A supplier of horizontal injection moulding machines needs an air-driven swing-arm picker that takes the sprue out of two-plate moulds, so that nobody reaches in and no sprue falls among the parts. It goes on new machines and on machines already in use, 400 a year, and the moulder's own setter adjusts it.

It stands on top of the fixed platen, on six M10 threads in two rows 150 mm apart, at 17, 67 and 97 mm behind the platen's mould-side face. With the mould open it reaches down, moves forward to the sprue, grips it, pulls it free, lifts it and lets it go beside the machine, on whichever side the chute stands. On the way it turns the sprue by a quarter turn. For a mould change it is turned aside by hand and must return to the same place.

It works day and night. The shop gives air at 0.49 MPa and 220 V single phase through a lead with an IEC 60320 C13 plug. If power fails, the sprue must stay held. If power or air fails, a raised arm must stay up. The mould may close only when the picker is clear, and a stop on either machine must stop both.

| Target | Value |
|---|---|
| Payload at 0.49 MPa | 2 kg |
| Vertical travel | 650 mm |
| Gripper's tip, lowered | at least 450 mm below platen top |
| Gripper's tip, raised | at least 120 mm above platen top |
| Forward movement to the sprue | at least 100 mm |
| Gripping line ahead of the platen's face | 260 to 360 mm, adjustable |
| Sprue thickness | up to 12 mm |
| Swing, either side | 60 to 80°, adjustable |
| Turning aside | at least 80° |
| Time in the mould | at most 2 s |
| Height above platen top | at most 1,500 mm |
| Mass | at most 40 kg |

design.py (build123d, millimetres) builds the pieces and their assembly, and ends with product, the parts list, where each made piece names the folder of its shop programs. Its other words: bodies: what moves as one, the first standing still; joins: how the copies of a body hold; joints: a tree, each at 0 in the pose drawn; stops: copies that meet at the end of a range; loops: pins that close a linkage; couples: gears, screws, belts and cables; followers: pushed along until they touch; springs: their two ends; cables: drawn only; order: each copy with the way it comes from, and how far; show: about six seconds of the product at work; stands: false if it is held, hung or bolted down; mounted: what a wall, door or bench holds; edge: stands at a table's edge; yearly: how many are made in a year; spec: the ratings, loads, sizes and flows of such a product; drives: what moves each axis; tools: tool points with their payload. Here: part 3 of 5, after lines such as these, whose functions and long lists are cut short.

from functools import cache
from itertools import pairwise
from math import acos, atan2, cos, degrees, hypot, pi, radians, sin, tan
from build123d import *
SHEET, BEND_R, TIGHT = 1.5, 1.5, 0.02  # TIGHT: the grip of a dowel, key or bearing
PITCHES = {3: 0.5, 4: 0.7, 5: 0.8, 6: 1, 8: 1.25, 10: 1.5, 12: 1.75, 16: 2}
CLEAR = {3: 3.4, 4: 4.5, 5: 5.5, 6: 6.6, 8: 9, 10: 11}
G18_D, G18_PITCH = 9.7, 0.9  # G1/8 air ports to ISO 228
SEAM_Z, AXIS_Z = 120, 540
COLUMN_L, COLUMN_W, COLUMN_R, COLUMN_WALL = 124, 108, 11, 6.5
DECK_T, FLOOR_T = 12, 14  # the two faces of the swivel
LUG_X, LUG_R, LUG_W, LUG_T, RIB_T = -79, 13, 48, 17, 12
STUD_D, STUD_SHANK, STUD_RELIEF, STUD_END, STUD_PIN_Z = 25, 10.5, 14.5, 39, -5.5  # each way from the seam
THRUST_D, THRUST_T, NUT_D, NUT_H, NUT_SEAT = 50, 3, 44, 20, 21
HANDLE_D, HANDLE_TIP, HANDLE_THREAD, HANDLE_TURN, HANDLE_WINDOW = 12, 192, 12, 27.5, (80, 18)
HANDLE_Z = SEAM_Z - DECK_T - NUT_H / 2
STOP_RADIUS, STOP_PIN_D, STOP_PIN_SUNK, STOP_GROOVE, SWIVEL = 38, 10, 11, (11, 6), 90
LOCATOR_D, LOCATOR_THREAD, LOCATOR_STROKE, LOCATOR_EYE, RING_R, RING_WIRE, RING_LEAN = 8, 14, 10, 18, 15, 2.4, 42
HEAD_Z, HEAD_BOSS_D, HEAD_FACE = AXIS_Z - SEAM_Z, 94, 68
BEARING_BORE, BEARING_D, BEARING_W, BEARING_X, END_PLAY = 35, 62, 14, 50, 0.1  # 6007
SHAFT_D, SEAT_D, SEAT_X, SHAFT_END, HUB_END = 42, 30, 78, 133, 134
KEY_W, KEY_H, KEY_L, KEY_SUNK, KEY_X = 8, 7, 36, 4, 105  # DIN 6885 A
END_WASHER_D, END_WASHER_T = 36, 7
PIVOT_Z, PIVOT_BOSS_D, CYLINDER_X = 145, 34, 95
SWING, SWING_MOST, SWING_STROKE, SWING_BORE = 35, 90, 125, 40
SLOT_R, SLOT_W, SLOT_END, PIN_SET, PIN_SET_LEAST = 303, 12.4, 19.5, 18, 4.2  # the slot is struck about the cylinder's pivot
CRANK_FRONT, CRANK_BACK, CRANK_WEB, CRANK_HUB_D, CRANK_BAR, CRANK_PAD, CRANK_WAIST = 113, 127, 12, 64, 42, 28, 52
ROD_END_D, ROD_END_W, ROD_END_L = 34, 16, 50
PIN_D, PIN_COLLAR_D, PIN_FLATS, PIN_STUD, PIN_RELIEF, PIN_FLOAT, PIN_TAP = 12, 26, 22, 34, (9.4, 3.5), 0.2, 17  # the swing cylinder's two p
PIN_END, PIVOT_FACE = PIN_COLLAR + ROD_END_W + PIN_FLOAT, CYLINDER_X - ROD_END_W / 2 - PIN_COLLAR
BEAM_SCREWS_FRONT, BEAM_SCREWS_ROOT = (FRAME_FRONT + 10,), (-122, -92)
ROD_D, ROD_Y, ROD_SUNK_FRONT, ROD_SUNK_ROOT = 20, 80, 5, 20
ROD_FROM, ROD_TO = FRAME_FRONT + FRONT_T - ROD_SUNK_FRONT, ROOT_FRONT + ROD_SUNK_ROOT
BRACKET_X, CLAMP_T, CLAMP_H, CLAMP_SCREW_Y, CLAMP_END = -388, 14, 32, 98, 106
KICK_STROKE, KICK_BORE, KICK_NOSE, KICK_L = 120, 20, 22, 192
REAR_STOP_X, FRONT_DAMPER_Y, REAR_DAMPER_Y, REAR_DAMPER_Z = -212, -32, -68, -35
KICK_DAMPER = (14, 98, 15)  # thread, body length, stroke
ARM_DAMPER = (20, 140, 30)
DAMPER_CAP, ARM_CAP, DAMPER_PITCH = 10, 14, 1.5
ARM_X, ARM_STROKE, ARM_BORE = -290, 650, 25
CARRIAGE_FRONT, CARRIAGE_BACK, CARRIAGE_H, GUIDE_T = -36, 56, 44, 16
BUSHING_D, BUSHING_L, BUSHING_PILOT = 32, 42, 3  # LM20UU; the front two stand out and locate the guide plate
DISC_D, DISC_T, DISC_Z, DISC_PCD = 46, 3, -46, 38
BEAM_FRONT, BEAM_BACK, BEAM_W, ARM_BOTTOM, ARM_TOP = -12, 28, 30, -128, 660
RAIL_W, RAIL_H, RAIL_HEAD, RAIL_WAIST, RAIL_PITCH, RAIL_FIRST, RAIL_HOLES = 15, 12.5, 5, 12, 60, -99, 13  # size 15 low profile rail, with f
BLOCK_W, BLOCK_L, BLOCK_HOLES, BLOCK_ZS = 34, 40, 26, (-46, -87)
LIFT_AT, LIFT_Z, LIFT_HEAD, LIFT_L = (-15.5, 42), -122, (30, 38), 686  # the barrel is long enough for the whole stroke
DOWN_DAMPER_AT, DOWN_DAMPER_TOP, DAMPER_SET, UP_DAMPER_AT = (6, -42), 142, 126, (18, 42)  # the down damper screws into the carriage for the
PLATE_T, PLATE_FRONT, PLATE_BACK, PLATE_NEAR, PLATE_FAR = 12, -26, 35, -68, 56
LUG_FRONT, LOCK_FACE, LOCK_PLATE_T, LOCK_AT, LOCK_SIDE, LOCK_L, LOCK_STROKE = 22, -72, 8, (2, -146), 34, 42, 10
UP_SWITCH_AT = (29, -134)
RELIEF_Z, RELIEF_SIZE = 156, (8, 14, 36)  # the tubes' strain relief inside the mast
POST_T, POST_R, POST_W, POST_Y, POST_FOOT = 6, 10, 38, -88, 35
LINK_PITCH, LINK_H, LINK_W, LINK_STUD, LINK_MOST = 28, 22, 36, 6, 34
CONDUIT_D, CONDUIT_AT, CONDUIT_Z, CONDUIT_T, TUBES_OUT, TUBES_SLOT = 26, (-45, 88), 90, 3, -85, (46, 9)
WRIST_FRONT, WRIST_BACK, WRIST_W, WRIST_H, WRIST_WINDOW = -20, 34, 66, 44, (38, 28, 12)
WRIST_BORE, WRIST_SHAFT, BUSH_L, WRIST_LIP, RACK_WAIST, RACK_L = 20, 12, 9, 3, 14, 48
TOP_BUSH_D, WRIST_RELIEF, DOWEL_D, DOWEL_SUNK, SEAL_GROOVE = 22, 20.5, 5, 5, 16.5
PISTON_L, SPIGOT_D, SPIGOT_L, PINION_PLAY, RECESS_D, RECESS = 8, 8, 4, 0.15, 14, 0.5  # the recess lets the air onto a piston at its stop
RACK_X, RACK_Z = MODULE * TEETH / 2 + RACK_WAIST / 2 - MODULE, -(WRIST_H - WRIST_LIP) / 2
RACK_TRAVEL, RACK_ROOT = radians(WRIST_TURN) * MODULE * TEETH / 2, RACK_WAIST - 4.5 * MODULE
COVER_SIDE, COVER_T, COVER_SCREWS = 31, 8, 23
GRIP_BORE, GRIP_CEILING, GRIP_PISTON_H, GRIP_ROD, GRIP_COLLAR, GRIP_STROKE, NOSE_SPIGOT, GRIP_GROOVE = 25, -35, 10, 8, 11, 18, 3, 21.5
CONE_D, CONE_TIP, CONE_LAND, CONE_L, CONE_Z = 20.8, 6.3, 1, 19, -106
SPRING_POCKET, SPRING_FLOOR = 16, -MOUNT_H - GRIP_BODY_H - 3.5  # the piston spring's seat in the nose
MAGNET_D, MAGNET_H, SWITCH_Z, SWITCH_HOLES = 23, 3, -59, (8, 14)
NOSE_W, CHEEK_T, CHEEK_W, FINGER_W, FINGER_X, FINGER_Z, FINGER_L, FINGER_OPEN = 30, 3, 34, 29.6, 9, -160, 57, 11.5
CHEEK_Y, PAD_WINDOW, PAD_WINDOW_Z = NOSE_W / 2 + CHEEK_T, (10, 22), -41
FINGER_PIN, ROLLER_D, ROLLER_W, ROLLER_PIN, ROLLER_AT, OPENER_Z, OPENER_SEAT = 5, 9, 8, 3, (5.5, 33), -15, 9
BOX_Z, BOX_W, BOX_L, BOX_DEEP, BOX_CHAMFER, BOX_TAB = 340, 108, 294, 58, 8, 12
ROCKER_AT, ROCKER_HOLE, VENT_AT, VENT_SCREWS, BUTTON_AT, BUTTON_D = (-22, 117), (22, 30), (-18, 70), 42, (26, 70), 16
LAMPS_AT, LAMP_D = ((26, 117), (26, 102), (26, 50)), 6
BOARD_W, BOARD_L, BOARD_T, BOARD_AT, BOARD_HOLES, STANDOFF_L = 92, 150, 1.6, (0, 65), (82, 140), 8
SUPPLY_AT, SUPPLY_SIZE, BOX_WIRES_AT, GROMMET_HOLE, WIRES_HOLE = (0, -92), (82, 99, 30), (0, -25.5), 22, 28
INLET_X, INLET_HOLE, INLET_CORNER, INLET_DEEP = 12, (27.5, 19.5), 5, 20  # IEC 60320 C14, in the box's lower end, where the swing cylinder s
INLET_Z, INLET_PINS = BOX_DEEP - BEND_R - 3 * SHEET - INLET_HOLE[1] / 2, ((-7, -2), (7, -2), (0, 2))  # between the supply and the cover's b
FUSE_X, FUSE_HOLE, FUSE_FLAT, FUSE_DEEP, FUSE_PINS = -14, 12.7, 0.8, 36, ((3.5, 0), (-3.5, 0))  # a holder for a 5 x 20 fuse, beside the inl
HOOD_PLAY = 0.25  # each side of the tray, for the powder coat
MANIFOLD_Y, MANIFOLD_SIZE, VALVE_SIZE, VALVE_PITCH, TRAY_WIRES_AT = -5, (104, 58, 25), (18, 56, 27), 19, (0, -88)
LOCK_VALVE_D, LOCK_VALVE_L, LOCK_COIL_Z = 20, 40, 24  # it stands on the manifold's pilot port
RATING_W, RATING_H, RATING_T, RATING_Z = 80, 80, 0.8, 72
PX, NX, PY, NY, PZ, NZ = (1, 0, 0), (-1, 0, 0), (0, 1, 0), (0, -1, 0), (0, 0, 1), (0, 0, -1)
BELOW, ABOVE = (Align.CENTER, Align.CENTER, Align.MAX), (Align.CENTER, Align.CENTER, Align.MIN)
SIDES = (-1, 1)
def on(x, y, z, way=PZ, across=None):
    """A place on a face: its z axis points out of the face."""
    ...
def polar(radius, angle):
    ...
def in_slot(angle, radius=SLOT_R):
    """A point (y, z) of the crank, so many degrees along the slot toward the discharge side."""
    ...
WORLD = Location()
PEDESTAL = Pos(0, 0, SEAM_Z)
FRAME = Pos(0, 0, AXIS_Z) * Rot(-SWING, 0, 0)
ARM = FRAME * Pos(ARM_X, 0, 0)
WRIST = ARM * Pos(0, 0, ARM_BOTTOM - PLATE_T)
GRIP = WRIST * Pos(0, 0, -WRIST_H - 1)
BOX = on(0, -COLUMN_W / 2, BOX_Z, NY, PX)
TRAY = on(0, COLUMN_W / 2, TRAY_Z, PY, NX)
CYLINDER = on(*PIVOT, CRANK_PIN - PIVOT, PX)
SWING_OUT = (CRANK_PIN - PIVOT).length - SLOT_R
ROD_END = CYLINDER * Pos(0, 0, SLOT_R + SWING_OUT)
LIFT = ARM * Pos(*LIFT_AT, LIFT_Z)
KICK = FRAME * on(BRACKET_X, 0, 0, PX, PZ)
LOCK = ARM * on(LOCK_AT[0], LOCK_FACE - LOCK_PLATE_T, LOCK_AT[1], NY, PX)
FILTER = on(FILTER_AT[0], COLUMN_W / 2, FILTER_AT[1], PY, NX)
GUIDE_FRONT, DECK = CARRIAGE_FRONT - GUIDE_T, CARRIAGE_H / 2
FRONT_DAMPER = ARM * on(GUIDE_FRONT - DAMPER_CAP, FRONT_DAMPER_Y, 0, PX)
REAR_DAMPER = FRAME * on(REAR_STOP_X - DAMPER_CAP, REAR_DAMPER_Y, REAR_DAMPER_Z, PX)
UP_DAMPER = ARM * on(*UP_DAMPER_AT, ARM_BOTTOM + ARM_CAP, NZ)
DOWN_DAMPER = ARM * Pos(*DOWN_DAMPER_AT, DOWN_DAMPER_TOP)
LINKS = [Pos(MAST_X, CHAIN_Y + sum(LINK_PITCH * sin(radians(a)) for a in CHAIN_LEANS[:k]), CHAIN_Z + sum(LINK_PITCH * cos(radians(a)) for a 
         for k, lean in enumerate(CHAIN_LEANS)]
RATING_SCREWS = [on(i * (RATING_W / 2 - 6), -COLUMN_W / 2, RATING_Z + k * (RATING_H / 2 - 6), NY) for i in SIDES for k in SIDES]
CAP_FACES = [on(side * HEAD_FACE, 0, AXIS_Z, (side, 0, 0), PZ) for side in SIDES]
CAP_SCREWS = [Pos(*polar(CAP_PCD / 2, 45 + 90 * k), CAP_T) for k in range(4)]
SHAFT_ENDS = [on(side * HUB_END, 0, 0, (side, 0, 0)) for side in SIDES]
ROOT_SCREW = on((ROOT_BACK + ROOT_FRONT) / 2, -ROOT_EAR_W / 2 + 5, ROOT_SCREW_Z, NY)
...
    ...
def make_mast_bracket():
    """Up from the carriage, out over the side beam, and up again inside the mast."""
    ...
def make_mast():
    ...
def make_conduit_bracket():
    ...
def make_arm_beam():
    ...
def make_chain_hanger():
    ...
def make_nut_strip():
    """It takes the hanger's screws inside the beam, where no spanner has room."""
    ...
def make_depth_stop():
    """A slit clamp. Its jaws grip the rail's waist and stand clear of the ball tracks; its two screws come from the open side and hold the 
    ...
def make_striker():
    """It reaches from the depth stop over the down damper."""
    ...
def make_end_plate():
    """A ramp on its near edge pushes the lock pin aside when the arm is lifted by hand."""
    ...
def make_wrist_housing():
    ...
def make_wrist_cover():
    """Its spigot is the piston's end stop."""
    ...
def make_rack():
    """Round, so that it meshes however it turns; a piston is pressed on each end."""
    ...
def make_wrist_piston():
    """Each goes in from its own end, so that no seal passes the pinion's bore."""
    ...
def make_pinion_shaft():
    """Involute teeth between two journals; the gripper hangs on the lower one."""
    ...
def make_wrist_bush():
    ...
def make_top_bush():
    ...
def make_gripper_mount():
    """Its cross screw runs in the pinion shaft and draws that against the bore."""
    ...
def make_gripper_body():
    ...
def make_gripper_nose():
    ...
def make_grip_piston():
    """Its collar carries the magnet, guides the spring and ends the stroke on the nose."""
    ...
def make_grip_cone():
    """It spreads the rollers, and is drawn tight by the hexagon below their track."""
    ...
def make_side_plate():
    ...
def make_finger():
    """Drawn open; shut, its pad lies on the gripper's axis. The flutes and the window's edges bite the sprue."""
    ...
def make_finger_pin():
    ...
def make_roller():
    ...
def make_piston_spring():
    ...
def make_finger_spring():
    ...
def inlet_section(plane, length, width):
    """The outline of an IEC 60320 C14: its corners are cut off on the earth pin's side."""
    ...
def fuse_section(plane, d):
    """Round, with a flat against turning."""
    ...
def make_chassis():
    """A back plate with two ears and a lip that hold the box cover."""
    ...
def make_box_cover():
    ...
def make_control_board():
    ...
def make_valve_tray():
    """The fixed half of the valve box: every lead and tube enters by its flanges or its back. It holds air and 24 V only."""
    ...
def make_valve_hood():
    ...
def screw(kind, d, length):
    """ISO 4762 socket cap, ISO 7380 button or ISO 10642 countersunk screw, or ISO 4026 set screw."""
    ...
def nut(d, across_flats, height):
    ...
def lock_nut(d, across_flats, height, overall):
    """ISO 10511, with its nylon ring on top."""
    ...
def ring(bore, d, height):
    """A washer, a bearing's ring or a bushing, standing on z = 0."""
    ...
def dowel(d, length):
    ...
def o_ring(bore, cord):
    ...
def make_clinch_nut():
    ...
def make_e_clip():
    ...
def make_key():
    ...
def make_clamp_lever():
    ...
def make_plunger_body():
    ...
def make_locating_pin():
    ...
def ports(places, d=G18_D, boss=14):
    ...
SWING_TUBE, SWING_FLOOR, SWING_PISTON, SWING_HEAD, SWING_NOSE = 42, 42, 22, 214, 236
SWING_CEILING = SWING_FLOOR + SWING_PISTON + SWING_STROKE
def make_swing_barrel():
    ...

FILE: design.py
@cache
def make_swing_head():
    with BuildPart() as part:
        spun([(14.06, SWING_CEILING), (45, SWING_CEILING), (45, SWING_HEAD - 2), (41, SWING_HEAD), (30, SWING_HEAD), (30, SWING_NOSE - 1), (28, SWING_NOSE), (14.06, SWING_NOSE)])
        ports(SWING_PORTS[1:])
    return part.part


def piston_rod(bore, floor, piston, rod, thread, shoulder, end):
    with BuildPart() as part:
        way = 1 if end > floor else -1
        spun([(0, floor), (bore - 0.1, floor), (bore - 0.1, floor + way * piston), (rod, floor + way * piston), *([(rod, shoulder), (thread, shoulder)] if rod != thread else []),
              (thread, end - way), (thread - 1.5, end), (0, end)])
    return part.part


@cache
def make_swing_rod():
    return piston_rod(SWING_BORE, SWING_FLOOR, SWING_PISTON, 14, 12, SLOT_R - ROD_END_L - 10, SLOT_R - ROD_END_L + 18)


@cache
def make_rod_end():
    """Its eye is the origin, and its shank points to -z."""
    with BuildPart() as part:
        round_bar(ROD_END_D, -6, 6, on(0, 0, 0, PX))
        spun([(0, -13), (12, -13), (17, -22), (17, 8 - ROD_END_L), (21, 8 - ROD_END_L), (21, -ROD_END_L), (12, -ROD_END_L), (12, 22 - ROD_END_L), (0, 22 - ROD_END_L)])
        sunk([on(10, 0, 0, PX)], 22, 20)
    return part.part


KICK_HEAD, KICK_PISTON = 24, 24
KICK_FLOOR = -KICK_HEAD - KICK_STROKE - KICK_PISTON


@cache
def make_kick_barrel():
    with BuildPart() as part:
        spun([(0, -KICK_L), (22, -KICK_L), (26, 2 - KICK_L), (26, -KICK_HEAD), (KICK_BORE, -KICK_HEAD), (KICK_BORE, KICK_FLOOR), (0, KICK_FLOOR)])
        ports(KICK_PORTS[1:])
    return part.part


@cache
def make_kick_head():
    with BuildPart() as part:
        spun([(8.06, -KICK_HEAD), (28, -KICK_HEAD), (28, 0), (KICK_NOSE, 0), (KICK_NOSE, CLAMP_T + 9), (8.06, CLAMP_T + 9)])
        ports(KICK_PORTS[:1])
    return part.part


KICK_TIP = ARM_X + GUIDE_FRONT + 14 - BRACKET_X


@cache
def make_kick_rod():
    return piston_rod(KICK_BORE, KICK_FLOOR, KICK_PISTON, 8, 8, None, KICK_TIP)


LIFT_FLOOR, LIFT_PISTON, LIFT_CAP = 14, 10, 18
LIFT_CEILING = LIFT_FLOOR + ARM_STROKE + LIFT_PISTON
LIFT_TIP = ARM_BOTTOM - PLATE_T - 9 - LIFT_Z


@cache
def make_arm_barrel():
    """A direct-mount cylinder: its square head screws to the guide plate."""
    (width, height), face = LIFT_HEAD, CARRIAGE_FRONT - LIFT_AT[0]
    with BuildPart() as part:
        extrude(outline(Plane.XY, [(face, -width / 2, 1), (width / 2, -width / 2, 4), (width / 2, width / 2, 4), (face, width / 2, 1)]), height)
        round_bar(26.5, height, LIFT_L - LIFT_CAP)
        round_bar(ARM_BORE, LIFT_FLOOR, LIFT_L, mode=Mode.SUBTRACT)
        round_bar(10.06, 0, LIFT_FLOOR, mode=Mode.SUBTRACT)
        ports(LIFT_PORTS[:1])
        sunk(lowered([LIFT.inverse() * ARM * p for p in LIFT_SCREWS], GUIDE_T - 6), 5, 11)
    return part.part


@cache
def make_arm_cap():
    with BuildPart() as part:
        spun([(ARM_BORE, LIFT_L - LIFT_CAP), (28, LIFT_L - LIFT_CAP), (28, LIFT_L - 2), (24, LIFT_L), (0, LIFT_L), (0, LIFT_CEILING), (ARM_BORE, LIFT_CEILING)])
        with Locations(LIFT_PORTS[1]):
            Cylinder(7, 6.4, align=BELOW)
        sunk(LIFT_PORTS[1:], G18_D, 5.5)
    return part.part


@cache
def make_arm_rod():
    return piston_rod(ARM_BORE, LIFT_CEILING, LIFT_PISTON, 10, 10, None, LIFT_TIP)


LOCK_PORT, LOCK_VENT = on(-LOCK_SIDE / 2, 0, 6, NX, PY), Pos(0, 0, LOCK_L)  # air on the rod's side draws the pin back; the spring's room breathes at the rear
LOCK_FLOOR, LOCK_PISTON = 8, 10


@cache
def make_lock_body():
    half = LOCK_SIDE / 2
    with BuildPart() as part:
        extrude(outline(Plane.XY, both_sides([(half, -half, 3), (half, half, 3)])), LOCK_L)
        for angle in (0, 90, 180, 270):  # switch grooves
            with Locations(Rot(0, 0, angle) * Pos(half, 5, 0), Rot(0, 0, angle) * Pos(half, -5, 0)):
                Box(4, 3, LOCK_L, align=ABOVE, mode=Mode.SUBTRACT)
        round_bar(20, LOCK_FLOOR, LOCK_FLOOR + LOCK_PISTON + LOCK_STROKE, mode=Mode.SUBTRACT)
        round_bar(10.06, 0, LOCK_FLOOR, mode=Mode.SUBTRACT)
        counterbored(LOCK_SCREWS, 4, LOCK_L, 5)
        sunk([LOCK_PORT, LOCK_VENT], 5, 5)
    return part.part


@cache
def make_lock_pin():
    return piston_rod(20, LOCK_FLOOR + LOCK_PISTON, LOCK_PISTON, 10, 10, None, -LOCK_PLATE_T - LOCK_STROKE - 1)


@cache
def damper_body(d, length, stroke):
    """Its nose is z = 0."""
    with BuildPart() as part:
        spun([(0.4 * d, 0), (d - 2, 0), (d, -1), (d, -length), (0, -length), (0, -stroke - 20), (0.4 * d, -stroke - 20)])
    return part.part


@cache
def damper_plunger(d, length, stroke):
    """Drawn pushed in."""
    with BuildPart() as part:
        spun([(0, DAMPER_CAP), (0.85 * d, DAMPER_CAP, 1.5), (0.85 * d, 0), (0.4 * d - 0.06, 0), (0.4 * d - 0.06, -stroke - 19), (0, -stroke - 19)])
    return part.part


@cache
def make_arm_damper_rod():
    """Drawn pushed in; a hexagon carries its cap."""
    d, _, stroke = ARM_DAMPER
    with BuildPart() as part:
        round_bar(0.4 * d - 0.06, -stroke - 19, ARM_CAP - 4)
        hexagon(14, 0, 5)
    return part.part


@cache
def make_arm_damper_cap():
    bore = 0.4 * ARM_DAMPER[0] - 0.06
    with BuildPart() as part:
        spun([(0, ARM_CAP), (17, ARM_CAP, 2.5), (17, 5), (bore, 5), (bore, ARM_CAP - 4), (0, ARM_CAP - 4)])
    return part.part


@cache
def make_damper_knob():
    d, length, _ = KICK_DAMPER
    with BuildPart() as part:
        spun([(0, -length), (d - 1.5, -length), (d - 1.5, -length - 9), (7, -length - 14), (0, -length - 14)])
    return part.part


def rail_section(z, play=0):
    """Two ball tracks on each side of the head, and a plain waist under it."""
    top, half, waist, ball = BEAM_FRONT - RAIL_H, RAIL_W / 2 + play, RAIL_WAIST / 2 + play, (RAIL_W - RAIL_WAIST) / 2
    side = [(top - play, half), (top + RAIL_HEAD, half), (top + RAIL_HEAD, waist), (BEAM_FRONT - 3, waist), (BEAM_FRONT - 1.5, half), (BEAM_FRONT, half)]
    with BuildSketch(at_z(z), mode=Mode.PRIVATE) as section:
        add(outline(Plane.XY, side + [(x, -y) for x, y in side[::-1]]))
        with Locations(*((x, k * RAIL_W / 2) for x in (top, top + RAIL_HEAD) for k in SIDES)):
            Circle(ball - play, mode=Mode.SUBTRACT)
    return section.sketch


@cache
def make_rail():
    with BuildPart() as part:
        extrude(rail_section(ARM_BOTTOM), ARM_TOP - ARM_BOTTOM)
        sunk(RAIL_SCREWS, CLEAR[4], RAIL_H)
        sunk(lowered(RAIL_SCREWS, -6), 7.5, 6)
    return part.part


@cache
def make_rail_block():
    with BuildPart() as part:
        block((CARRIAGE_FRONT, BEAM_FRONT - 4.5), (-BLOCK_W / 2, BLOCK_W / 2), (-BLOCK_L / 2, BLOCK_L / 2))
        extrude(rail_section(0, 0.03), BLOCK_L, both=True, mode=Mode.SUBTRACT)
        sunk([on(CARRIAGE_FRONT, side * BLOCK_HOLES / 2, 0, NX) for side in SIDES], 4, 7)
    return part.part


@cache
def chain_link(anchored=False):
    """Outer cheeks with eyes at z = 0, inner cheeks with studs a pitch further on, and two bars whose horns stop the bend."""
    r, half = LINK_H / 2, LINK_W / 2
    with BuildPart() as part:
        block((-half, half), (-r, r), (5, LINK_PITCH - 5))
        block((4.6 - half, half - 4.6), (-r + (6 if anchored else 2), r - 2), (0, LINK_PITCH), Mode.SUBTRACT)
        for side in SIDES:
            for z in (0, LINK_PITCH):
                round_bar(LINK_H + 0.6, half - 4.6, half, on(0, 0, z, (side, 0, 0)), Mode.SUBTRACT)
            for z, inner, outer, reach in ((0, half - 2, half, 1), (LINK_PITCH, half - 4.4, half - 2.2, -1)):
                round_bar(LINK_H, inner, outer, on(0, 0, z, (side, 0, 0)))
                block((side * inner, side * outer), (-r, r), (z, z + reach * LINK_PITCH / 2))
            for y, gap in ((-1, 0.1), (1, r * tan(radians(LINK_MOST) / 2) + 0.02)):
                block((side * (half - 7), side * (half - 4.6)), (y * (r - 2), y * r), (gap, LINK_PITCH - gap))
            round_bar(LINK_STUD, half - 3, half - 0.2, on(0, 0, LINK_PITCH, (side, 0, 0)))
            round_bar(LINK_STUD + 0.1, half - 3, half, on(0, 0, 0, (side, 0, 0)), Mode.SUBTRACT)
        if anchored:
            sunk(lowered(LINK_SCREWS, SHEET), 4, 6)
    return part.part


# ---------------------------------------------------------------- air parts
BRANCH = 4.5


@cache
def fitting(thread, tube, elbow=False, needle=False):
    """A push-in fitting; an elbow's socket points along +x, and a flow control has a needle on top."""
    wide, high = tube + 5, tube + 9
    with BuildPart() as part:
        round_bar(thread, -5 if thread > 5 else -4, 0)
        hexagon(max(thread + 3, wide), 0, 4)
        round_bar(wide, 4, high)
        if elbow:
            round_bar(wide - 1, 0, high + 1, on(0, 0, high - wide / 2, PX))
            round_bar(tube, 3, high + 1, on(0, 0, high - wide / 2, PX), Mode.SUBTRACT)
        else:
            round_bar(tube, 3, high, mode=Mode.SUBTRACT)
        round_bar(2.5, -5, high - wide / 2, mode=Mode.SUBTRACT)
        if needle:
            spun([(0, high), (4, high), (4, high + 3), (9, high + 3), (9, high + 7), (0, high + 7)])
    return part.part


@cache
def make_branch_fitting():
    """One socket for the swing cylinder's tube and one for the wrist's."""
    with BuildPart() as part:
        round_bar(G18_D, -5, 0)
        hexagon(12, 0, 4)
        with BuildSketch(at_z(4)):
            SlotOverall(19, 10)
        extrude(amount=11)
        sunk([Pos(-BRANCH, 0, 15)], 6, 9)
        sunk([Pos(BRANCH, 0, 15)], 4, 9)
    return part.part


@cache
def make_silencer():
    """It stands outside the valve box; its bulkhead takes the exhaust tube."""
    with BuildPart() as part:
        hexagon(19, 0, 4)
        spun([(8, -16), (16, -16), (16, 4), (15, 4), (11, 24), (0, 24), (0, -4), (8, -4)])
    return part.part


@cache
def make_breather():
    with BuildPart() as part:
        hexagon(8, 0, 4)
        spun([(0, -4), (5, -4), (5, 4), (7, 4), (5.5, 12), (0, 12)])
    return part.part


@cache
def make_strain_relief():
    """It lies on z = 0; the tubes are tied through its two slots."""
    high, wide, long = RELIEF_SIZE
    with BuildPart() as part:
        block((-wide / 2, wide / 2), (-long / 2, long / 2), (0, high))
        for y in (-4, 4):
            block((-wide / 2, wide / 2), (y - 2, y + 2), (high - 4, high - 2), Mode.SUBTRACT)
        sunk(lowered(RELIEF_SCREWS, SHEET), 4, 6)
    return part.part


@cache
def make_manifold():
    (width, length, height) = MANIFOLD_SIZE
    with BuildPart() as part:
        block((-width / 2, width / 2), (MANIFOLD_Y - length / 2, MANIFOLD_Y + length / 2), (SHEET, SHEET + height))
        counterbored(MANIFOLD_SCREWS, 4, height, 4)
        sunk(lowered([valve * p for valve in VALVES for p in VALVE_SCREWS], VALVE_SIZE[2]), 3, 10)
        sunk(MANIFOLD_PORTS, G18_D, 7)
        sunk([PILOT_PORT], 5, 6)
    return part.part


@cache
def valve(coils=1, outlets=2):
    (width, length, height) = VALVE_SIZE
    with BuildPart() as part:
        block((-width / 2, width / 2), (-length / 2, length / 2), (0, height))
        for side in (1, -1)[:coils]:
            block((0.5 - width / 2, width / 2 - 0.5), (side * length / 2, side * (length / 2 + 36)), (2, height - 1))
            block((-7.5, 7.5), (side * (length / 2 + 14), side * (length / 2 + 32)), (height - 1, height + 18))
        sunk(VALVE_SCREWS, CLEAR[3], height)
        sunk(VALVE_PORTS[:outlets], G18_D, 7)
    return part.part


@cache
def make_lock_valve():
    """Air comes in by its stud and leaves by its top; with the coil off, the top is open to a vent in its side."""
    with BuildPart() as part:
        round_bar(5, -4, 0)
        hexagon(12, 0, 4)
        spun([(0, 4), (LOCK_VALVE_D, 4, 1), (LOCK_VALVE_D, LOCK_VALVE_L, 1), (0, LOCK_VALVE_L)])
        round_bar(7, 0, LOCK_VALVE_D / 2 + 5, on(0, 0, LOCK_COIL_Z, NX))  # the lead's gland
        sunk([LOCK_OUTLET], 5, 6)
        sunk([on(0, 0, -4, NZ), on(LOCK_VALVE_D / 2, 0, 10, PX)], 2.5, 6)
    return part.part


@cache
def make_filter_regulator():
    upright = on(0, 0, 26, PY)
    with BuildPart() as part:
        extrude(outline(Plane.XY, both_sides([(28, 0, 3), (28, 39, 3)])), 3)
        block((-20, 20), (-18, 18), (3, 46))
        for d, z0, z1 in ((26, 18, 28), (30, 28, 54), (38, -18, -28), (34, -28, -72), (10, -72, -82)):
            round_bar(d, z0, z1, upright)
        round_bar(12, 46, 50)
        round_bar(38, 50, 62)
        sunk(FILTER_SCREWS, CLEAR[5], 3)
        sunk(FILTER_PORTS, G18_D, 7)
    return part.part


@cache
def cable_tie(bore, tube):
    """Round a barrel and the tube that lies on its +x side."""
    lean = degrees(acos((bore - tube) / (bore + tube)))
    with BuildPart() as part:
        block((bore / 2, bore / 2 + tube + 1), (tube / 2 + 1, tube / 2 + 6.5), (-3, 3))
        for strap, mode in ((1.2, Mode.ADD), (0, Mode.SUBTRACT)):
            (u, v), (x, y) = polar(bore / 2 + strap, lean), polar(tube / 2 + strap, lean)
            round_bar(bore + 2 * strap, -2.4, 2.4, mode=mode)
            round_bar(tube + 2 * strap, -2.4, 2.4, Pos((bore + tube) / 2, 0), mode)
            extrude(outline(at_z(-2.4), [(u, -v), (x + (bore + tube) / 2, -y), (x + (bore + tube) / 2, y), (u, v)]), 4.8, mode=mode)
    return part.part


@cache
def make_bundle_tie():
    with BuildPart() as part:
        block((0, 5), (-12.5, -7.3), (-2.5, 2.5))
        round_bar(17, -1.8, 1.8)
        round_bar(14.6, -2.5, 2.5, mode=Mode.SUBTRACT)
    return part.part


@cache
def make_reed_switch():
    """It lies on the swing cylinder's barrel, with a groove for its band."""
    with BuildPart() as part:
        block((20, 30), (-4, 4), (-12, 12))
        block((26, 30), (-4, 4), (-3.5, 3.5), Mode.SUBTRACT)
        round_bar(SWING_TUBE, -12, 12, mode=Mode.SUBTRACT)
    return part.part

@cache
def make_switch_band():
    with BuildPart() as part:
        for strip, mode in ((0.5, Mode.ADD), (0, Mode.SUBTRACT)):
            round_bar(SWING_TUBE + 2 * strip, -3.5, 3.5, mode=mode)
            extrude(outline(at_z(-3.5), [(13, -16.4 - strip), (26 + strip, -4 - strip / 2), (26 + strip, 4 + strip / 2), (13, 16.4 + strip)]), 7, mode=mode)
    return part.part


# ---------------------------------------------------------------- electrical parts
@cache
def panel_part(thread, d, height, behind):
    """A socket or button: its shoulder is z = 0, and a nut holds it from behind."""
    with BuildPart() as part:
        spun([(0, -behind), (thread, -behind), (thread, 0), (d, 0), (d, 4), (d - 2, 4), (d - 2, height, 3), (0, height)])
    return part.part


@cache
def make_conduit_gland():
    with BuildPart() as part:
        hexagon(34, 0, 7)
        round_bar(25, -11, 0)
        round_bar(33, 7, 30)
        round_bar(CONDUIT_D, 7, 30, mode=Mode.SUBTRACT)
        round_bar(20, -11, 7, mode=Mode.SUBTRACT)
    return part.part


@cache
def make_conduit_elbow():
    with BuildPart() as part:
        hexagon(34, 0, 7)
        round_bar(25, -11, 0)
        round_bar(20, -11, 7, mode=Mode.SUBTRACT)
        with BuildSketch(at_z(7)):
            Circle(13)
            Circle(10, mode=Mode.SUBTRACT)
        revolve(axis=Axis((ELBOW_R, 0, 7), PY), revolution_arc=90)
        mouth = on(ELBOW_R, 0, 7 + ELBOW_R, PX)
        round_bar(33, 0, 23, mouth)
        round_bar(20, 0, 3, mouth, Mode.SUBTRACT)
        round_bar(CONDUIT_D, 3, 23, mouth, Mode.SUBTRACT)
    return part.part


@cache
def make_tube_cap():
    with BuildPart() as part:
        spun([(6, -12), (10, -12), (10, 3), (0, 3), (0, 0), (6, 0)])
    return part.part


@cache
def grommet(wall=SHEET, d=GROMMET_HOLE):
    with BuildPart() as part:
        spun([(d - 4, -wall - 2), (d, -wall - 2), (d + 2, -wall), (d, -wall), (d, 0), (d + 5, 0), (d + 5, 2), (d - 4, 2)])
    return part.part


@cache
def make_slot_bush():
    length, width = TUBES_SLOT
    with BuildPart() as part:
        for grow, z0, z1, mode in ((0.4, -3, 0, Mode.ADD), (4, 0, 1.5, Mode.ADD), (-2, -3, 1.5, Mode.SUBTRACT)):
            with BuildSketch(at_z(z0)):
                SlotOverall(length + grow, width + grow)
            extrude(amount=z1 - z0, mode=mode)
    return part.part


@cache
def make_rocker_switch():
    width, length = ROCKER_HOLE
    with BuildPart() as part:
        block((-width / 2 - 2, width / 2 + 2), (-length / 2 - 1.5, length / 2 + 1.5), (0, 2))
        block((0.1 - width / 2, width / 2 - 0.1), (0.1 - length / 2, length / 2 - 0.1), (-17, 0))
        extrude(outline(Plane.YZ, [(-12, 2), (12, 2), (12, 7), (0, 4), (-12, 3)]), width / 2 - 2, both=True)
        extrude(outline(Plane.YZ, both_sides([(length / 2 - 1, -10), (length / 2 + 0.5, -SHEET)])), 4, both=True)
        with GridLocations(10, 12, 2, 2):
            with Locations((0, 0, -17)):
                Box(6.3, 0.8, 7, align=BELOW)
    return part.part


@cache
def make_mains_inlet():
    """It snaps into its cut-out. The mouth takes an IEC 60320 C13 plug."""
    length, width = INLET_HOLE
    with BuildPart() as part:
        block((-length / 2 - 1.5, length / 2 + 1.5), (-width / 2 - 1.5, width / 2 + 1.5), (0, 3))
        extrude(inlet_section(Plane.XY, length - 0.2, width - 0.2), -INLET_DEEP)
        extrude(outline(Plane.XZ, both_sides([(length / 2 - 1, -10), (length / 2 + 0.5, -SHEET)])), 4, both=True)
        extrude(inlet_section(at_z(3), 24.5, 16.5), -17, mode=Mode.SUBTRACT)
        for x, y in INLET_PINS:
            block((x - 1, x + 1), (y - 2, y + 2), (-14, -1))
            block((x - 0.4, x + 0.4), (y - 2.4, y + 2.4), (-INLET_DEEP - 7, -INLET_DEEP))
    return part.part


@cache
def make_fuse_holder():
    """It snaps into its cut-out. A screwdriver turns its cap, which brings the fuse out with it."""
    with BuildPart() as part:
        round_bar(FUSE_HOLE + 3, 0, 3)
        extrude(fuse_section(Plane.XY, FUSE_HOLE - 0.2), -FUSE_DEEP)
        extrude(outline(Plane.XZ, both_sides([(FUSE_HOLE / 2 - 1, -10), (FUSE_HOLE / 2 + 0.5, -SHEET)])), 1.5, both=True)
        block((-4, 4), (-0.6, 0.6), (1.5, 3), Mode.SUBTRACT)
        for x, y in FUSE_PINS:
            block((x - 0.4, x + 0.4), (y - 2.4, y + 2.4), (-FUSE_DEEP - 7, -FUSE_DEEP))
    return part.part


@cache
def make_lamp():
    with BuildPart() as part:
        spun([(0, 3), (LAMP_D + 2, 3, 2.5), (LAMP_D + 2, 0), (LAMP_D - 0.1, 0), (LAMP_D - 0.1, -SHEET), (LAMP_D + 0.6, -SHEET), (LAMP_D - 1, -7), (LAMP_D - 1, -16), (0, -16)])
    return part.part


@cache
def make_buzzer():
    with BuildPart() as part:
        with BuildSketch():
            RectangleRounded(VENT_SCREWS + 8, VENT_SCREWS + 8, 4)
        extrude(amount=-6)
        round_bar(42, -18, -6)
        sunk([on(0, 0, 0)], 36, 3)
        sunk([on(p.position.X - VENT_AT[0], p.position.Y - VENT_AT[1], 0) for p in BUZZER_SCREWS], 3, 6)
    return part.part


@cache
def make_power_supply():
    (width, length, height), (x, y) = SUPPLY_SIZE, SUPPLY_AT
    with BuildPart() as part:
        block((x - width / 2, x + width / 2), (y - length / 2, y + length / 2), (SHEET, SHEET + height))
        block((x - width / 2 + 2, x + width / 2 - 2), (y + length / 2 - 14, y + length / 2), (SHEET + 16, SHEET + height), Mode.SUBTRACT)
        sunk(lowered(SUPPLY_SCREWS, SHEET), 3, 6)
    return part.part


@cache
def make_up_switch():
    with BuildPart() as part:
        spun([(0, 0), (8, 0), (8, 32), (6.5, 32), (5, 38), (0, 38)])
    return part.part


@cache
def make_grip_switch():
    """It slides on its screws, until it sees the piston that a sprue has stopped short."""
    with BuildPart() as part:
        block((-3, 3), (-14, 14), (0, 6))
        block((3, 12), (-14, 14), (0, 2))
        round_bar(5, 14, 21, on(0, 0, 3.2, PY))  # the socket for its lead
        with BuildSketch():
            with Locations(*((p.position.X, p.position.Y) for p in SWITCH_SCREWS)):
                SlotOverall(10, 3.2, rotation=90)
        extrude(amount=2, mode=Mode.SUBTRACT)
    return part.part


@cache
def make_ring_terminal():
    """Its barrel points along +x."""
    with BuildPart() as part:
        round_bar(8, 0, 0.8)
        block((0, 9), (-2, 2), (0, 0.8))
        round_bar(5, 7, 13, on(0, 0, 2.5, PX))
        round_bar(4.3, 0, 0.8, mode=Mode.SUBTRACT)
    return part.part


# ---------------------------------------------------------------- assembly
if __name__ == "__main__":
    cap = lambda d, length: screw("ISO4762", d, length)
    button = lambda d, length: screw("ISO7380", d, length)
    behind = lambda place, gap=SHEET: place * Pos(0, 0, -gap) * Rot(180, 0, 0)  # on the far face of a sheet
    PIN = FRAME * on(CYLINDER_X - ROD_END_W / 2, *in_slot(PIN_SET), PX)
    RACK = WRIST * on(RACK_X, RACK_TRAVEL / 2, RACK_Z, PY, PX)
    PISTONS = [RACK * on(0, 0, side * (RACK_L / 2 - PISTON_L), (0, 0, side)) for side in SIDES]
    FINGER_PINS = [finger * on(0, side * CHEEK_Y, 0, (0, side, 0), PZ) for side, finger in zip(SIDES, FINGERS)]
    DAMPER_RODS = [UP_DAMPER, DOWN_DAMPER * Pos(0, 0, ARM_DAMPER[2])]
    UP_SWITCH = ARM * on(UP_SWITCH_AT[0], PLATE_NEAR - 1, UP_SWITCH_AT[1], NY)
    assembly = Compound(children=[
        WORLD * make_foot(),  # Foot-1
        on(0, -COLUMN_W / 2, RATING_Z, NY, PX) * make_rating_plate(),  # Rating plate-1
        *[p * button(3, 6) for p in lowered(RATING_SCREWS, -RATING_T)],  # Rating plate screw
        Pos(-STOP_RADIUS, 0, SEAM_Z - STOP_PIN_SUNK) * dowel(STOP_PIN_D, 16),  # Swivel stop pin-1
        PEDESTAL * make_swivel_stud(),  # Swivel stud-1
        PEDESTAL * on(STUD_D / 2 - 9, 0, STUD_PIN_Z, PX) * dowel(5, 12),  # Stud pin-1
        PEDESTAL * Pos(0, 0, FLOOR_T) * ring(17, THRUST_D, THRUST_T),  # Thrust washer-1
        PEDESTAL * Pos(0, 0, FLOOR_T + THRUST_T) * lock_nut(16, 24, 14.8, 19.6),  # Setting nut-1
        Pos(0, 0, SEAM_Z - DECK_T) * make_clamp_nut(),  # Clamp nut-1
        on(NUT_SEAT, 0, HANDLE_Z, PX) * make_clamp_handle(),  # Clamp handle-1
        Pos(LUG_X, 0, SEAM_Z + LUG_T) * Rot(0, 0, 30) * make_plunger_body(),  # Plunger body-1
        Pos(LUG_X, 0, SEAM_Z + LUG_T) * make_locating_pin(),  # Locating pin-1
        Pos(LUG_X, 0, SEAM_Z + LUG_T + LOCATOR_EYE) * Rot(0, RING_LEAN - 90, 0) * Pos(0.7 - RING_R, 0, 0) * o_ring(2 * RING_R - RING_WIRE, RING_WIRE),  # Pull ring-1
        PEDESTAL * make_pedestal(),  # Pedestal-1
        *[face * Pos(0, 0, BEARING_X - HEAD_FACE) * ring(43.1, BEARING_D, BEARING_W) for face in CAP_FACES],  # Bearing outer ring
        *[face * Pos(0, 0, BEARING_X - HEAD_FACE) * ring(BEARING_BORE, 43, BEARING_W) for face in CAP_FACES],  # Bearing inner ring
        *[face * make_bearing_cap() for face in CAP_FACES],  # Bearing cap
        *[face * p * button(5, 16) for face in CAP_FACES for p in CAP_SCREWS],  # Bearing cap screw
        FRAME * on(0, 0, 0, PX, PZ) * make_swing_shaft(),  # Swing shaft-1
        *[FRAME * Pos(side * KEY_X, 0, SEAT_D / 2 - KEY_SUNK) * make_key() for side in SIDES],  # Key
        *[FRAME * end * make_shaft_washer() for end in SHAFT_ENDS],  # Shaft washer
        *[FRAME * end * Pos(0, 0, END_WASHER_T) * screw("ISO10642", 10, 25) for end in SHAFT_ENDS],  # Shaft screw
        FRAME * make_crank(),  # Crank-1
        FRAME * CRANK_SCREW * cap(8, 35),  # Crank screw-1
        *[p * make_cylinder_pin() for p in CYLINDER_PINS],  # Cylinder pin
        *[p * Pos(0, 0, PIN_END) * ring(8.4, 16, 1.6) for p in CYLINDER_PINS],  # Pin washer
        *[p * Pos(0, 0, PIN_END + 1.6) * cap(8, 16) for p in CYLINDER_PINS],  # Pin screw
        PIN * ring(PIN_D, 21.94, ROD_END_W),  # Rod end ball-1
        FRAME * on(CRANK_BACK, *in_slot(PIN_SET), PX) * ring(13, 24, 2.5),  # Crank pin washer-1
        FRAME * on(CRANK_BACK + 2.5, *in_slot(PIN_SET), PX) * lock_nut(12, 18, 10.8, 14.4),  # Crank pin nut-1
        CYLINDER * make_swing_barrel(),  # Swing barrel-1
        CYLINDER * make_swing_head(),  # Swing cylinder head-1
        CYLINDER * Pos(0, 0, SWING_OUT) * make_swing_rod(),  # Swing rod-1
        ROD_END * make_rod_end(),  # Rod end-1
        behind(ROD_END, ROD_END_L) * nut(12, 18, 6),  # Rod end nut-1
        *[CYLINDER * Pos(0, 0, z) * Rot(0, 0, 45) * make_reed_switch() for z in REEDS],  # Reed switch
        *[CYLINDER * Pos(0, 0, z) * Rot(0, 0, 45) * make_switch_band() for z in REEDS],  # Switch band
        FRAME * make_root(),  # Root-1
        FRAME * ROOT_SCREW * cap(8, 40),  # Root screw-1
        *[FRAME * on(ROD_FROM, side * ROD_Y, 0, PX) * make_guide_rod() for side in SIDES],  # Guide rod
        *[FRAME * p * cap(8, 30) for p in ROD_SCREWS_ROOT],  # Rear rod screw
        *[FRAME * p * button(8, 20) for p in ROD_SCREWS_FRONT],  # Front rod screw
        FRAME * make_front_plate(),  # Front plate-1
        *[FRAME * Rot(angle, 0, 0) * make_side_beam() for angle in (180, 0)],  # Side beam
        *[FRAME * p * button(4, 10) for p in on_facets(BEAM_SCREWS_FRONT + BEAM_SCREWS_ROOT)],  # Side beam screw
        FRAME * make_rear_stop(),  # Rear stop-1
        FRAME * REAR_STOP_SCREW * cap(6, 30),  # Rear stop screw-1
        FRAME * make_kick_bracket(),  # Kick bracket-1
        *[FRAME * p * make_clamp_lever() for p in CLAMP_LEVERS],  # Clamp lever
        KICK * make_kick_barrel(),  # Kick barrel-1
        KICK * make_kick_head(),  # Kick cylinder head-1
        KICK * make_kick_rod(),  # Kick rod-1
        KICK * Pos(0, 0, CLAMP_T) * nut(KICK_NOSE, 29, 7),  # Kick nose nut-1
        ARM * on(GUIDE_FRONT, 0, 0, NX) * nut(8, 13, 4),  # Kick rod nut-1
        *[KICK * Pos(0, 0, z) * cable_tie(26, 4) for z in KICK_TIES],  # Kick cable tie
        *[p * damper_body(*KICK_DAMPER) for p in (FRONT_DAMPER, REAR_DAMPER)],  # Kick damper
        *[p * make_damper_knob() for p in (FRONT_DAMPER, REAR_DAMPER)],  # Kick damper knob
        *[p * damper_plunger(*KICK_DAMPER) for p in (FRONT_DAMPER, REAR_DAMPER)],  # Kick damper plunger
        FRAME * on(BRACKET_X + CLAMP_T, FRONT_DAMPER_Y, 0, PX, PZ) * nut(14, 21, 7),  # Kick damper nut-1
        ARM * on(LUG_FRONT, REAR_DAMPER_Y, REAR_DAMPER_Z, NX, PY) * nut(14, 21, 7),  # Kick damper nut-2
        ARM * make_carriage(),  # Carriage-1
        *[ARM * on(CARRIAGE_FRONT - BUSHING_PILOT + k * BUSHING_L, side * ROD_Y, 0, PX) * ring(ROD_D, BUSHING_D, BUSHING_L) for k in (1, 0) for side in SIDES],  # Ball bushing
        ARM * make_guide_plate(),  # Guide plate-1
        *[ARM * p * cap(6, 20) for p in GUIDE_SCREWS],  # Guide plate screw
        *[ARM * Pos(0, 0, z) * make_rail_block() for z in BLOCK_ZS],  # Rail block
        *[ARM * p * cap(4, 16) for p in BLOCK_SCREWS],  # Rail block screw
        ARM * on(GUIDE_FRONT - DISC_T, 0, DISC_Z, PX, PY) * make_block_cover(),  # Block cover-1
        *[ARM * p * button(3, 8) for p in DISC_SCREWS],  # Block cover screw
        LIFT * make_arm_barrel(),  # Arm barrel-1
        LIFT * make_arm_cap(),  # Arm cylinder cap-1
        LIFT * make_arm_rod(),  # Arm rod-1
        *[ARM * p * cap(5, 20) for p in LIFT_SCREWS],  # Arm cylinder screw
        *[LIFT * Pos(0, 0, z) * Rot(0, 0, TIED_AT) * cable_tie(26.5, 6) for z in LIFT_TIES],  # Arm cable tie
        *[ARM * on(*LIFT_AT, z, way, PX) * nut(10, 16, 5) for z, way in ((ARM_BOTTOM, PZ), (ARM_BOTTOM - PLATE_T, NZ))],  # Arm rod nut
        *[p * damper_body(*ARM_DAMPER) for p in (UP_DAMPER, DOWN_DAMPER)],  # Arm damper
        *[p * make_arm_damper_rod() for p in DAMPER_RODS],  # Arm damper plunger
        *[p * make_arm_damper_cap() for p in DAMPER_RODS],  # Arm damper cap
        ARM * on(*UP_DAMPER_AT, -DECK, NZ, PX) * nut(20, 26, 8),  # Arm damper nut-1
        ARM * DAMPER_PINCH * screw("ISO4026", 6, 12),  # Damper set screw-1
        ARM * make_damper_lug(),  # Damper lug-1
        *[ARM * p * cap(6, 25) for p in LUG_SCREWS],  # Damper lug screw
        ARM * make_lock_plate(),  # Lock plate-1
        *[ARM * p * cap(6, 20) for p in LOCK_PLATE_SCREWS],  # Lock plate screw
        LOCK * make_lock_body(),  # Lock cylinder-1
        LOCK * make_lock_pin(),  # Lock pin-1
        *[LOCK * p * cap(4, 45) for p in LOCK_SCREWS],  # Lock cylinder screw
        UP_SWITCH * make_up_switch(),  # Arm up switch-1
        ARM * on(UP_SWITCH_AT[0], LOCK_FACE - LOCK_PLATE_T, UP_SWITCH_AT[1], NY, PZ) * nut(8, 13, 4),  # Switch nut-1
        ARM * make_mast_bracket(),  # Mast bracket-1
        *[ARM * p * cap(5, 14) for p in POST_SCREWS],  # Mast bracket screw
        ARM * MAST_GROMMET * grommet(POST_T),  # Mast grommet-1
        *[ARM * p * make_bundle_tie() for p in BUNDLE_TIES],  # Bundle tie
        ARM * make_mast(),  # Mast-1
        *[ARM * p * button(5, 8) for p in MAST_SCREWS],  # Mast screw
        ARM * RELIEF * make_strain_relief(),  # Strain relief-1
        *[ARM * RELIEF * p * button(4, 6) for p in RELIEF_SCREWS],  # Strain relief screw
        *[ARM * p * chain_link(True) for p in (LINKS[0], LINKS[-1])],  # Chain end link
        *[ARM * p * chain_link() for p in LINKS[1:-1]],  # Chain link
        *[ARM * link * p * button(4, 6) for link in (LINKS[0], LINKS[-1]) for p in LINK_SCREWS],  # Chain screw
        ARM * make_conduit_bracket(),  # Conduit bracket-1
        *[ARM * p * button(4, 10) for p in CONDUIT_SCREWS],  # Conduit bracket screw
        ARM * Pos(*CONDUIT_AT, CONDUIT_Z) * make_conduit_gland(),  # Conduit gland-1
        TRAY * TRAY_GLAND * make_conduit_elbow(),  # Conduit elbow-1
        *[p * nut(25, 30, 6) for p in (behind(TRAY * TRAY_GLAND), behind(ARM * Pos(*CONDUIT_AT, CONDUIT_Z), CONDUIT_T))],  # Conduit gland nut
        ARM * make_arm_beam(),  # Arm beam-1
        ARM * on(BEAM_BACK, 0, TUBES_OUT, PX, PZ) * make_slot_bush(),  # Slot bush-1
        ARM * make_rail(),  # Rail-1
        *[ARM * p * cap(4, 14) for p in RAIL_SCREWS],  # Rail screw
        ARM * make_chain_hanger(),  # Chain hanger-1
        *[ARM * p * button(4, 10) for p in HANGER_SCREWS],  # Chain hanger screw
        ARM * make_nut_strip(),  # Nut strip-1
        ARM * make_depth_stop(),  # Depth stop-1
        *[ARM * p * cap(5, 40) for p in STOP_SCREWS],  # Depth stop screw
        ARM * make_striker(),  # Striker-1
        ARM * make_end_plate(),  # End plate-1
        *[ARM * p * cap(5, 20) for p in PLATE_SCREWS],  # End plate screw
        WRIST * make_wrist_housing(),  # Wrist housing-1
        *[WRIST * p * cap(4, 55) for p in WRIST_SCREWS],  # Wrist screw
        *[WRIST * p * make_wrist_cover() for p in WRIST_COVERS],  # Wrist cover
        *[WRIST * p * Pos(0, 0, 0.57) * o_ring(22, 1.5) for p in WRIST_COVERS],  # Cover seal
        *[WRIST * cover * p * cap(3, 14) for cover in WRIST_COVERS for p in COVER_BOLTS],  # Wrist cover screw
        RACK * make_rack(),  # Rack-1
        *[p * make_wrist_piston() for p in PISTONS],  # Wrist piston
        *[p * o_ring(16, 2) for p in lowered(PISTONS, -PISTON_L / 2)],  # Piston seal
        GRIP * Pos(0, 0, GRIP_CEILING - GRIP_PISTON_H / 2) * o_ring(21, 2),  # Grip seal-1
        WRIST * Pos(0, 0, WRIST_LIP - WRIST_H) * make_wrist_bush(),  # Wrist bush-1
        WRIST * Pos(0, 0, -BUSH_L) * make_top_bush(),  # Top bush-1
        *[WRIST * p * dowel(DOWEL_D, 10) for p in lowered(WRIST_DOWELS, DOWEL_SUNK)],  # Wrist dowel
        WRIST * make_pinion_shaft(),  # Pinion shaft-1
        GRIP * make_gripper_mount(),  # Gripper mount-1
        GRIP * MOUNT_CROSS_SCREW * cap(4, 14),  # Mount cross screw-1
        *[GRIP * p * cap(3, 20) for p in MOUNT_SCREWS],  # Mount screw
        GRIP * make_gripper_body(),  # Gripper body-1
        GRIP * make_gripper_nose(),  # Gripper nose-1
        *[GRIP * p * cap(3, 30) for p in NOSE_SCREWS],  # Nose screw
        GRIP * make_grip_piston(),  # Grip piston-1
        GRIP * Pos(0, 0, GRIP_CEILING - GRIP_PISTON_H - MAGNET_H) * ring(GRIP_COLLAR, MAGNET_D, MAGNET_H),  # Piston magnet-1
        GRIP * Pos(0, 0, CONE_Z) * make_grip_cone(),  # Grip cone-1
        GRIP * Pos(0, 0, SPRING_FLOOR) * make_piston_spring(),  # Piston spring-1
        *[GRIP * Rot(0, 0, angle) * make_side_plate() for angle in (180, 0)],  # Side plate
        *[GRIP * p * button(3, 8) for p in CHEEK_SCREWS],  # Side plate screw
        *[GRIP * p * make_finger() for p in FINGERS],  # Finger
        *[GRIP * p * make_finger_pin() for p in FINGER_PINS],  # Finger pin
        *[GRIP * p * Pos(0, 0, -2 * CHEEK_Y - 0.92) * make_e_clip() for p in FINGER_PINS],  # Finger pin clip
        *[GRIP * p * on(ROLLER_X, 0, ROLLER_Z, PY) * make_roller() for p in FINGERS],  # Roller
        *[GRIP * p * on(ROLLER_X, -12, ROLLER_Z, PY) * dowel(ROLLER_PIN, 24) for p in FINGERS],  # Roller pin
        GRIP * on(-OPENER_SEAT - 1, 0, FINGER_Z + OPENER_Z, PX) * make_finger_spring(),  # Finger spring-1
        GRIP * GRIP_SWITCH * make_grip_switch(),  # Grip switch-1
        *[GRIP * GRIP_SWITCH * p * button(3, 6) for p in SWITCH_SCREWS],  # Grip switch screw
        *[p * fitting(G18_D, 6, True, True) for p in (*(CYLINDER * p for p in SWING_PORTS), *(LIFT * p for p in LIFT_PORTS))],  # Flow control
        *[KICK * p * fitting(G18_D, 4, True, True) for p in KICK_PORTS],  # Small flow control
        *[WRIST * p * Pos(0, 0, COVER_T) * fitting(5, 4, True, True) for p in WRIST_COVERS],  # Wrist flow control
        GRIP * GRIP_PORT * fitting(5, 4, True),  # Elbow fitting-1
        LOCK * LOCK_VENT * make_breather(),  # Lock breather-1
        *[TRAY * VALVES[0] * p * make_branch_fitting() for p in VALVE_PORTS],  # Branch fitting
        *[TRAY * VALVES[k] * VALVE_PORTS[i] * fitting(G18_D, 6) for k, i in ((2, 0), (2, 1), (4, 0))],  # Valve fitting
        *[TRAY * VALVES[k] * VALVE_PORTS[i] * fitting(G18_D, 4) for k, i in ((1, 0), (1, 1), (3, 0))],  # Small valve fitting

        ARM * VACUUM_END * make_tube_cap(),  # Tube cap-1
        *[p * fitting(G18_D, 8) for p in (FILTER * FILTER_PORTS[0], *(TRAY * p for p in MANIFOLD_PORTS))],  # Supply fitting
        FILTER * FILTER_PORTS[1] * fitting(G18_D, 8, True),  # Supply elbow-1
        *[p * fitting(5, 4) for p in (TRAY * PILOT_PORT * LOCK_OUTLET, LOCK * LOCK_PORT)],  # Pilot fitting
        *[TRAY * p * make_silencer() for p in SILENCERS],  # Silencer
        FILTER * make_filter_regulator(),  # Filter regulator-1
        *[FILTER * p * button(5, 10) for p in FILTER_SCREWS],  # Filter screw
        TRAY * make_valve_tray(),  # Valve tray-1
        *[TRAY * p * button(5, 8) for p in TRAY_SCREWS],  # Tray screw
        TRAY * make_manifold(),  # Manifold-1
        *[TRAY * p * cap(4, 30) for p in MANIFOLD_SCREWS],  # Manifold screw
        *[TRAY * p * valve(2) for p in VALVES[:3]],  # Cylinder valve
        TRAY * VALVES[3] * valve(2, 1),  # Grip valve-1
        TRAY * VALVES[4] * valve(1, 1),  # Tool valve-1
        TRAY * PILOT_PORT * make_lock_valve(),  # Lock valve-1
        *[TRAY * v * p * cap(3, 35) for v in VALVES for p in VALVE_SCREWS],  # Valve screw
        TRAY * make_valve_hood(),  # Valve hood-1
        *[TRAY * p * button(4, 6) for p in HOOD_SCREWS],  # Hood screw
        *[behind(p, 2 * SHEET) * make_clinch_nut() for p in (*(TRAY * p for p in lowered(HOOD_SCREWS, HOOD_PLAY)), *(BOX * p for p in LID_SCREWS))],  # Clinch nut
        *[TRAY * p * grommet() for p in (AIR_GROMMET, SWING_GROMMET)],  # Grommet
        *[p * grommet(d=WIRES_HOLE) for p in (TRAY * Pos(*TRAY_WIRES_AT, SHEET), BOX * Pos(*BOX_WIRES_AT, SHEET))],  # Lead grommet
        BOX * MAINS_INLET * make_mains_inlet(),  # Mains inlet-1
        BOX * FUSE_HOLDER * make_fuse_holder(),  # Fuse holder-1
        TRAY * PENDANT_SOCKET * panel_part(16, 20, 9, 16),  # Pendant socket-1
        TRAY * MACHINE_SOCKET * panel_part(16, 20, 9, 16),  # Machine socket-1
        BOX * Pos(*BUTTON_AT, BOX_DEEP) * panel_part(BUTTON_D, 20, 13, 26),  # Stop button-1
        *[behind(p) * nut(16, 19, 4) for p in (*(TRAY * p for p in (*SILENCERS, PENDANT_SOCKET, MACHINE_SOCKET)), BOX * Pos(*BUTTON_AT, BOX_DEEP))],  # Panel nut
        *[p * dowel(4, 10) for p in EARTHS],  # Earth stud
        *[p * ring(4.3, 8, 0.5) for p in lowered(EARTHS, -SHEET)],  # Earth washer
        *[p * make_ring_terminal() for p in lowered(EARTHS, -SHEET - 0.5)],  # Earth terminal
        *[p * lock_nut(4, 7, 3.2, 5) for p in lowered(EARTHS, -SHEET - 1.3)],  # Earth nut
        BOX * CHASSIS_SCREWS[2] * ring(5.3, 10, 0.6),  # Bonding washer-1
        BOX * make_chassis(),  # Chassis-1
        *[BOX * p * Pos(0, 0, 0.6 * (k == 2)) * button(5, 8) for k, p in enumerate(CHASSIS_SCREWS)],  # Chassis screw
        BOX * make_power_supply(),  # Power supply-1
        *[BOX * p * button(3, 6) for p in SUPPLY_SCREWS],  # Power supply screw
        *[BOX * p * ring(3, 4.2, STANDOFF_L) for p in BOARD_POSTS],  # Standoff
        BOX * Pos(*BOARD_AT, STANDOFF_L) * make_control_board(),  # Control board-1
        *[BOX * p * Pos(0, 0, STANDOFF_L + BOARD_T) * button(3, 6) for p in BOARD_POSTS],  # Board screw
        BOX * make_box_cover(),  # Box cover-1
        *[BOX * p * cap(4, 6) for p in LID_SCREWS[:2]],  # Cover end screw
        BOX * LID_SCREWS[2] * button(4, 6),  # Box cover screw-1
        BOX * Pos(*ROCKER_AT, BOX_DEEP) * make_rocker_switch(),  # Power switch-1
        *[BOX * Pos(*p, BOX_DEEP) * make_lamp() for p in LAMPS_AT],  # Lamp
        BOX * Pos(*VENT_AT, BOX_DEEP - SHEET) * make_buzzer(),  # Buzzer-1
        *[BOX * p * button(3, 6) for p in BUZZER_SCREWS],  # Buzzer screw
    ])


# ---------------------------------------------------------------- product
def spot(place, x=0, y=0, z=0):
    return [round(v, 4) for v in (place * Pos(x, y, z)).position]


def toward(place, way=PZ, length=1):
    return [round(v, 6) for v in ((place * Pos(*way)).position - place.position).normalized() * length]


def copies(*names):
    """Copies by name: "Root" is Root-1, "Key-2" is itself, and ("Key", 2) is Key-1 and Key-2; a third number is the first."""
    found = []
    for name in names:
        if isinstance(name, tuple):
            found += [f"{name[0]}-{k}" for k in range(name[2] if name[2:] else 1, name[1] + 1)]
        else:
            found.append(name if name.rpartition("-")[2].isdigit() else f"{name}-1")
    return found


def made(name, material, finish, **more):
    return {name: {"folder": name.lower().replace(" ", "_"), "material": material, "finish": finish, **more}}


def bought(name, what, finish=None, grams=None, *threads, **more):
    return {name: {"bought": what, **({"finish": finish} if finish else {}), **({"grams": grams} if grams else {}), **({"threads": list(threads)} if threads else {}), **more}}


def male(d, pitch, z0, z1, place=WORLD):
    return {"male": True, "d": d, "pitch": pitch, "from": spot(place, z=z0), "to": spot(place, z=z1)}


def female(places, d, depth, pitch=None):
    return [{"male": False, "d": d, "pitch": pitch or PITCHES[d], "from": spot(p), "to": spot(p, z=-depth)} for p in places]


def air(places, depth=5.5):
    return female(places, G18_D, depth, G18_PITCH)


WHITE, SILVER, BLACK = "#eef1f6 paint", "aluminium", "black plastic"
CAST, BAR, PROFILE, TURNED, PLATE = "aluminium A356", "aluminium 6061-T6", "aluminium 6063-T6", "free-cutting steel 11SMnPb30", "steel DC01"
TOUGH, STRONG_PLATE = "alloy steel 42CrMo4", "structural steel S355"
SWING_CYLINDER, KICK_CYLINDER = "air cylinder 40 x 125, rear eye, magnetic piston, air cushions, 1 MPa", "air cylinder 20 x 120, nose mount, 1 MPa"
ARM_CYLINDER, LOCK_CYLINDER = "air cylinder 25 x 650, direct mount, 1 MPa", "locking air cylinder 20 x 10, spring extended 70 to 80 N, frees at 0.4 MPa, 1 MPa"
SMALL_DAMPER, LARGE_DAMPER = "shock absorber M14 x 1.5, 15 stroke, adjustable", "shock absorber M20 x 1.5, 30 stroke"
CHAIN, BEARING, EYE = "cable carrier chain 18 x 27, pitch 28, R48, end links with M4 brass inserts", "ball bearing 6007-2Z, 35 x 62 x 14", "rod end bearing 12, female M12 x 1.25"
PLUNGER = "spring-loaded index plunger M14 x 1.5, pin 8, stroke 10"
G18 = male(G18_D, G18_PITCH, 0, -5)
# These screws clamp less than a diameter of metal and can't keep their preload by stretch, so they are ordered with a dry locking patch on the thread
PATCH = " with thread lock patch DIN 267-28"
PATCHED = ("Rating plate screw", "Grip switch screw", "Power supply screw", "Board screw", "Buzzer screw", "Chain screw", "Hood screw", "Box cover screw", "Strain relief screw",
           "Side beam screw", "Conduit bracket screw", "Chain hanger screw", "Mast screw", "Tray screw", "Chassis screw", "Filter screw", "Front rod screw", "Cover end screw", "Pin screw")

PIECES = [
    made("Foot", "cast iron", WHITE), made("Rating plate", "aluminium 5052-H32", "#39405a paint"),
    made("Swivel stud", "steel C45", "blackened steel", threads=[male(16, 2, side * STUD_RELIEF, side * STUD_END) for side in SIDES]),
    made("Clamp nut", TURNED, "zinc steel", threads=female([WORLD], 16, NUT_H) + female([on(NUT_SEAT, 0, -NUT_H / 2, PX)], HANDLE_D, NUT_SEAT - 8)),
    made("Clamp handle", TOUGH, "black paint", threads=[male(HANDLE_D, PITCHES[HANDLE_D], 0, -HANDLE_THREAD)]),
    made("Pedestal", CAST, WHITE, threads=female([on(LUG_X, 0, LUG_T)], LOCATOR_THREAD, LUG_T, 1.5)), made("Bearing cap", BAR, WHITE), made("Swing shaft", "steel C45", "steel"),
    made("Shaft washer", TURNED, "blackened steel"),
    made("Crank", CAST, WHITE), made("Cylinder pin", TOUGH, "blackened steel", threads=[male(PIN_D, PITCHES[PIN_D], -PIN_RELIEF[1], -PIN_STUD)]),
    made("Root", CAST, WHITE), made("Guide rod", "steel C45", "chrome"),
    made("Front plate", BAR, WHITE), made("Side beam", PROFILE, "#9a9eb0 anodised aluminium"), made("Rear stop", BAR, "#77767e anodised aluminium"),
    made("Kick bracket", BAR, "#a9a9b4 anodised aluminium", threads=female([on(BRACKET_X, FRONT_DAMPER_Y, 0, NX)], KICK_DAMPER[0], CLAMP_T, DAMPER_PITCH)),
    made("Carriage", BAR, WHITE, threads=female([on(*at, DECK) for at in (DOWN_DAMPER_AT, UP_DAMPER_AT)], ARM_DAMPER[0], CARRIAGE_H, DAMPER_PITCH)),
    made("Guide plate", BAR, WHITE, threads=female([on(GUIDE_FRONT, 0, 0, NX)], 8, GUIDE_T)), made("Block cover", "aluminium 5052-H32", "#a9a9b4 anodised aluminium"),
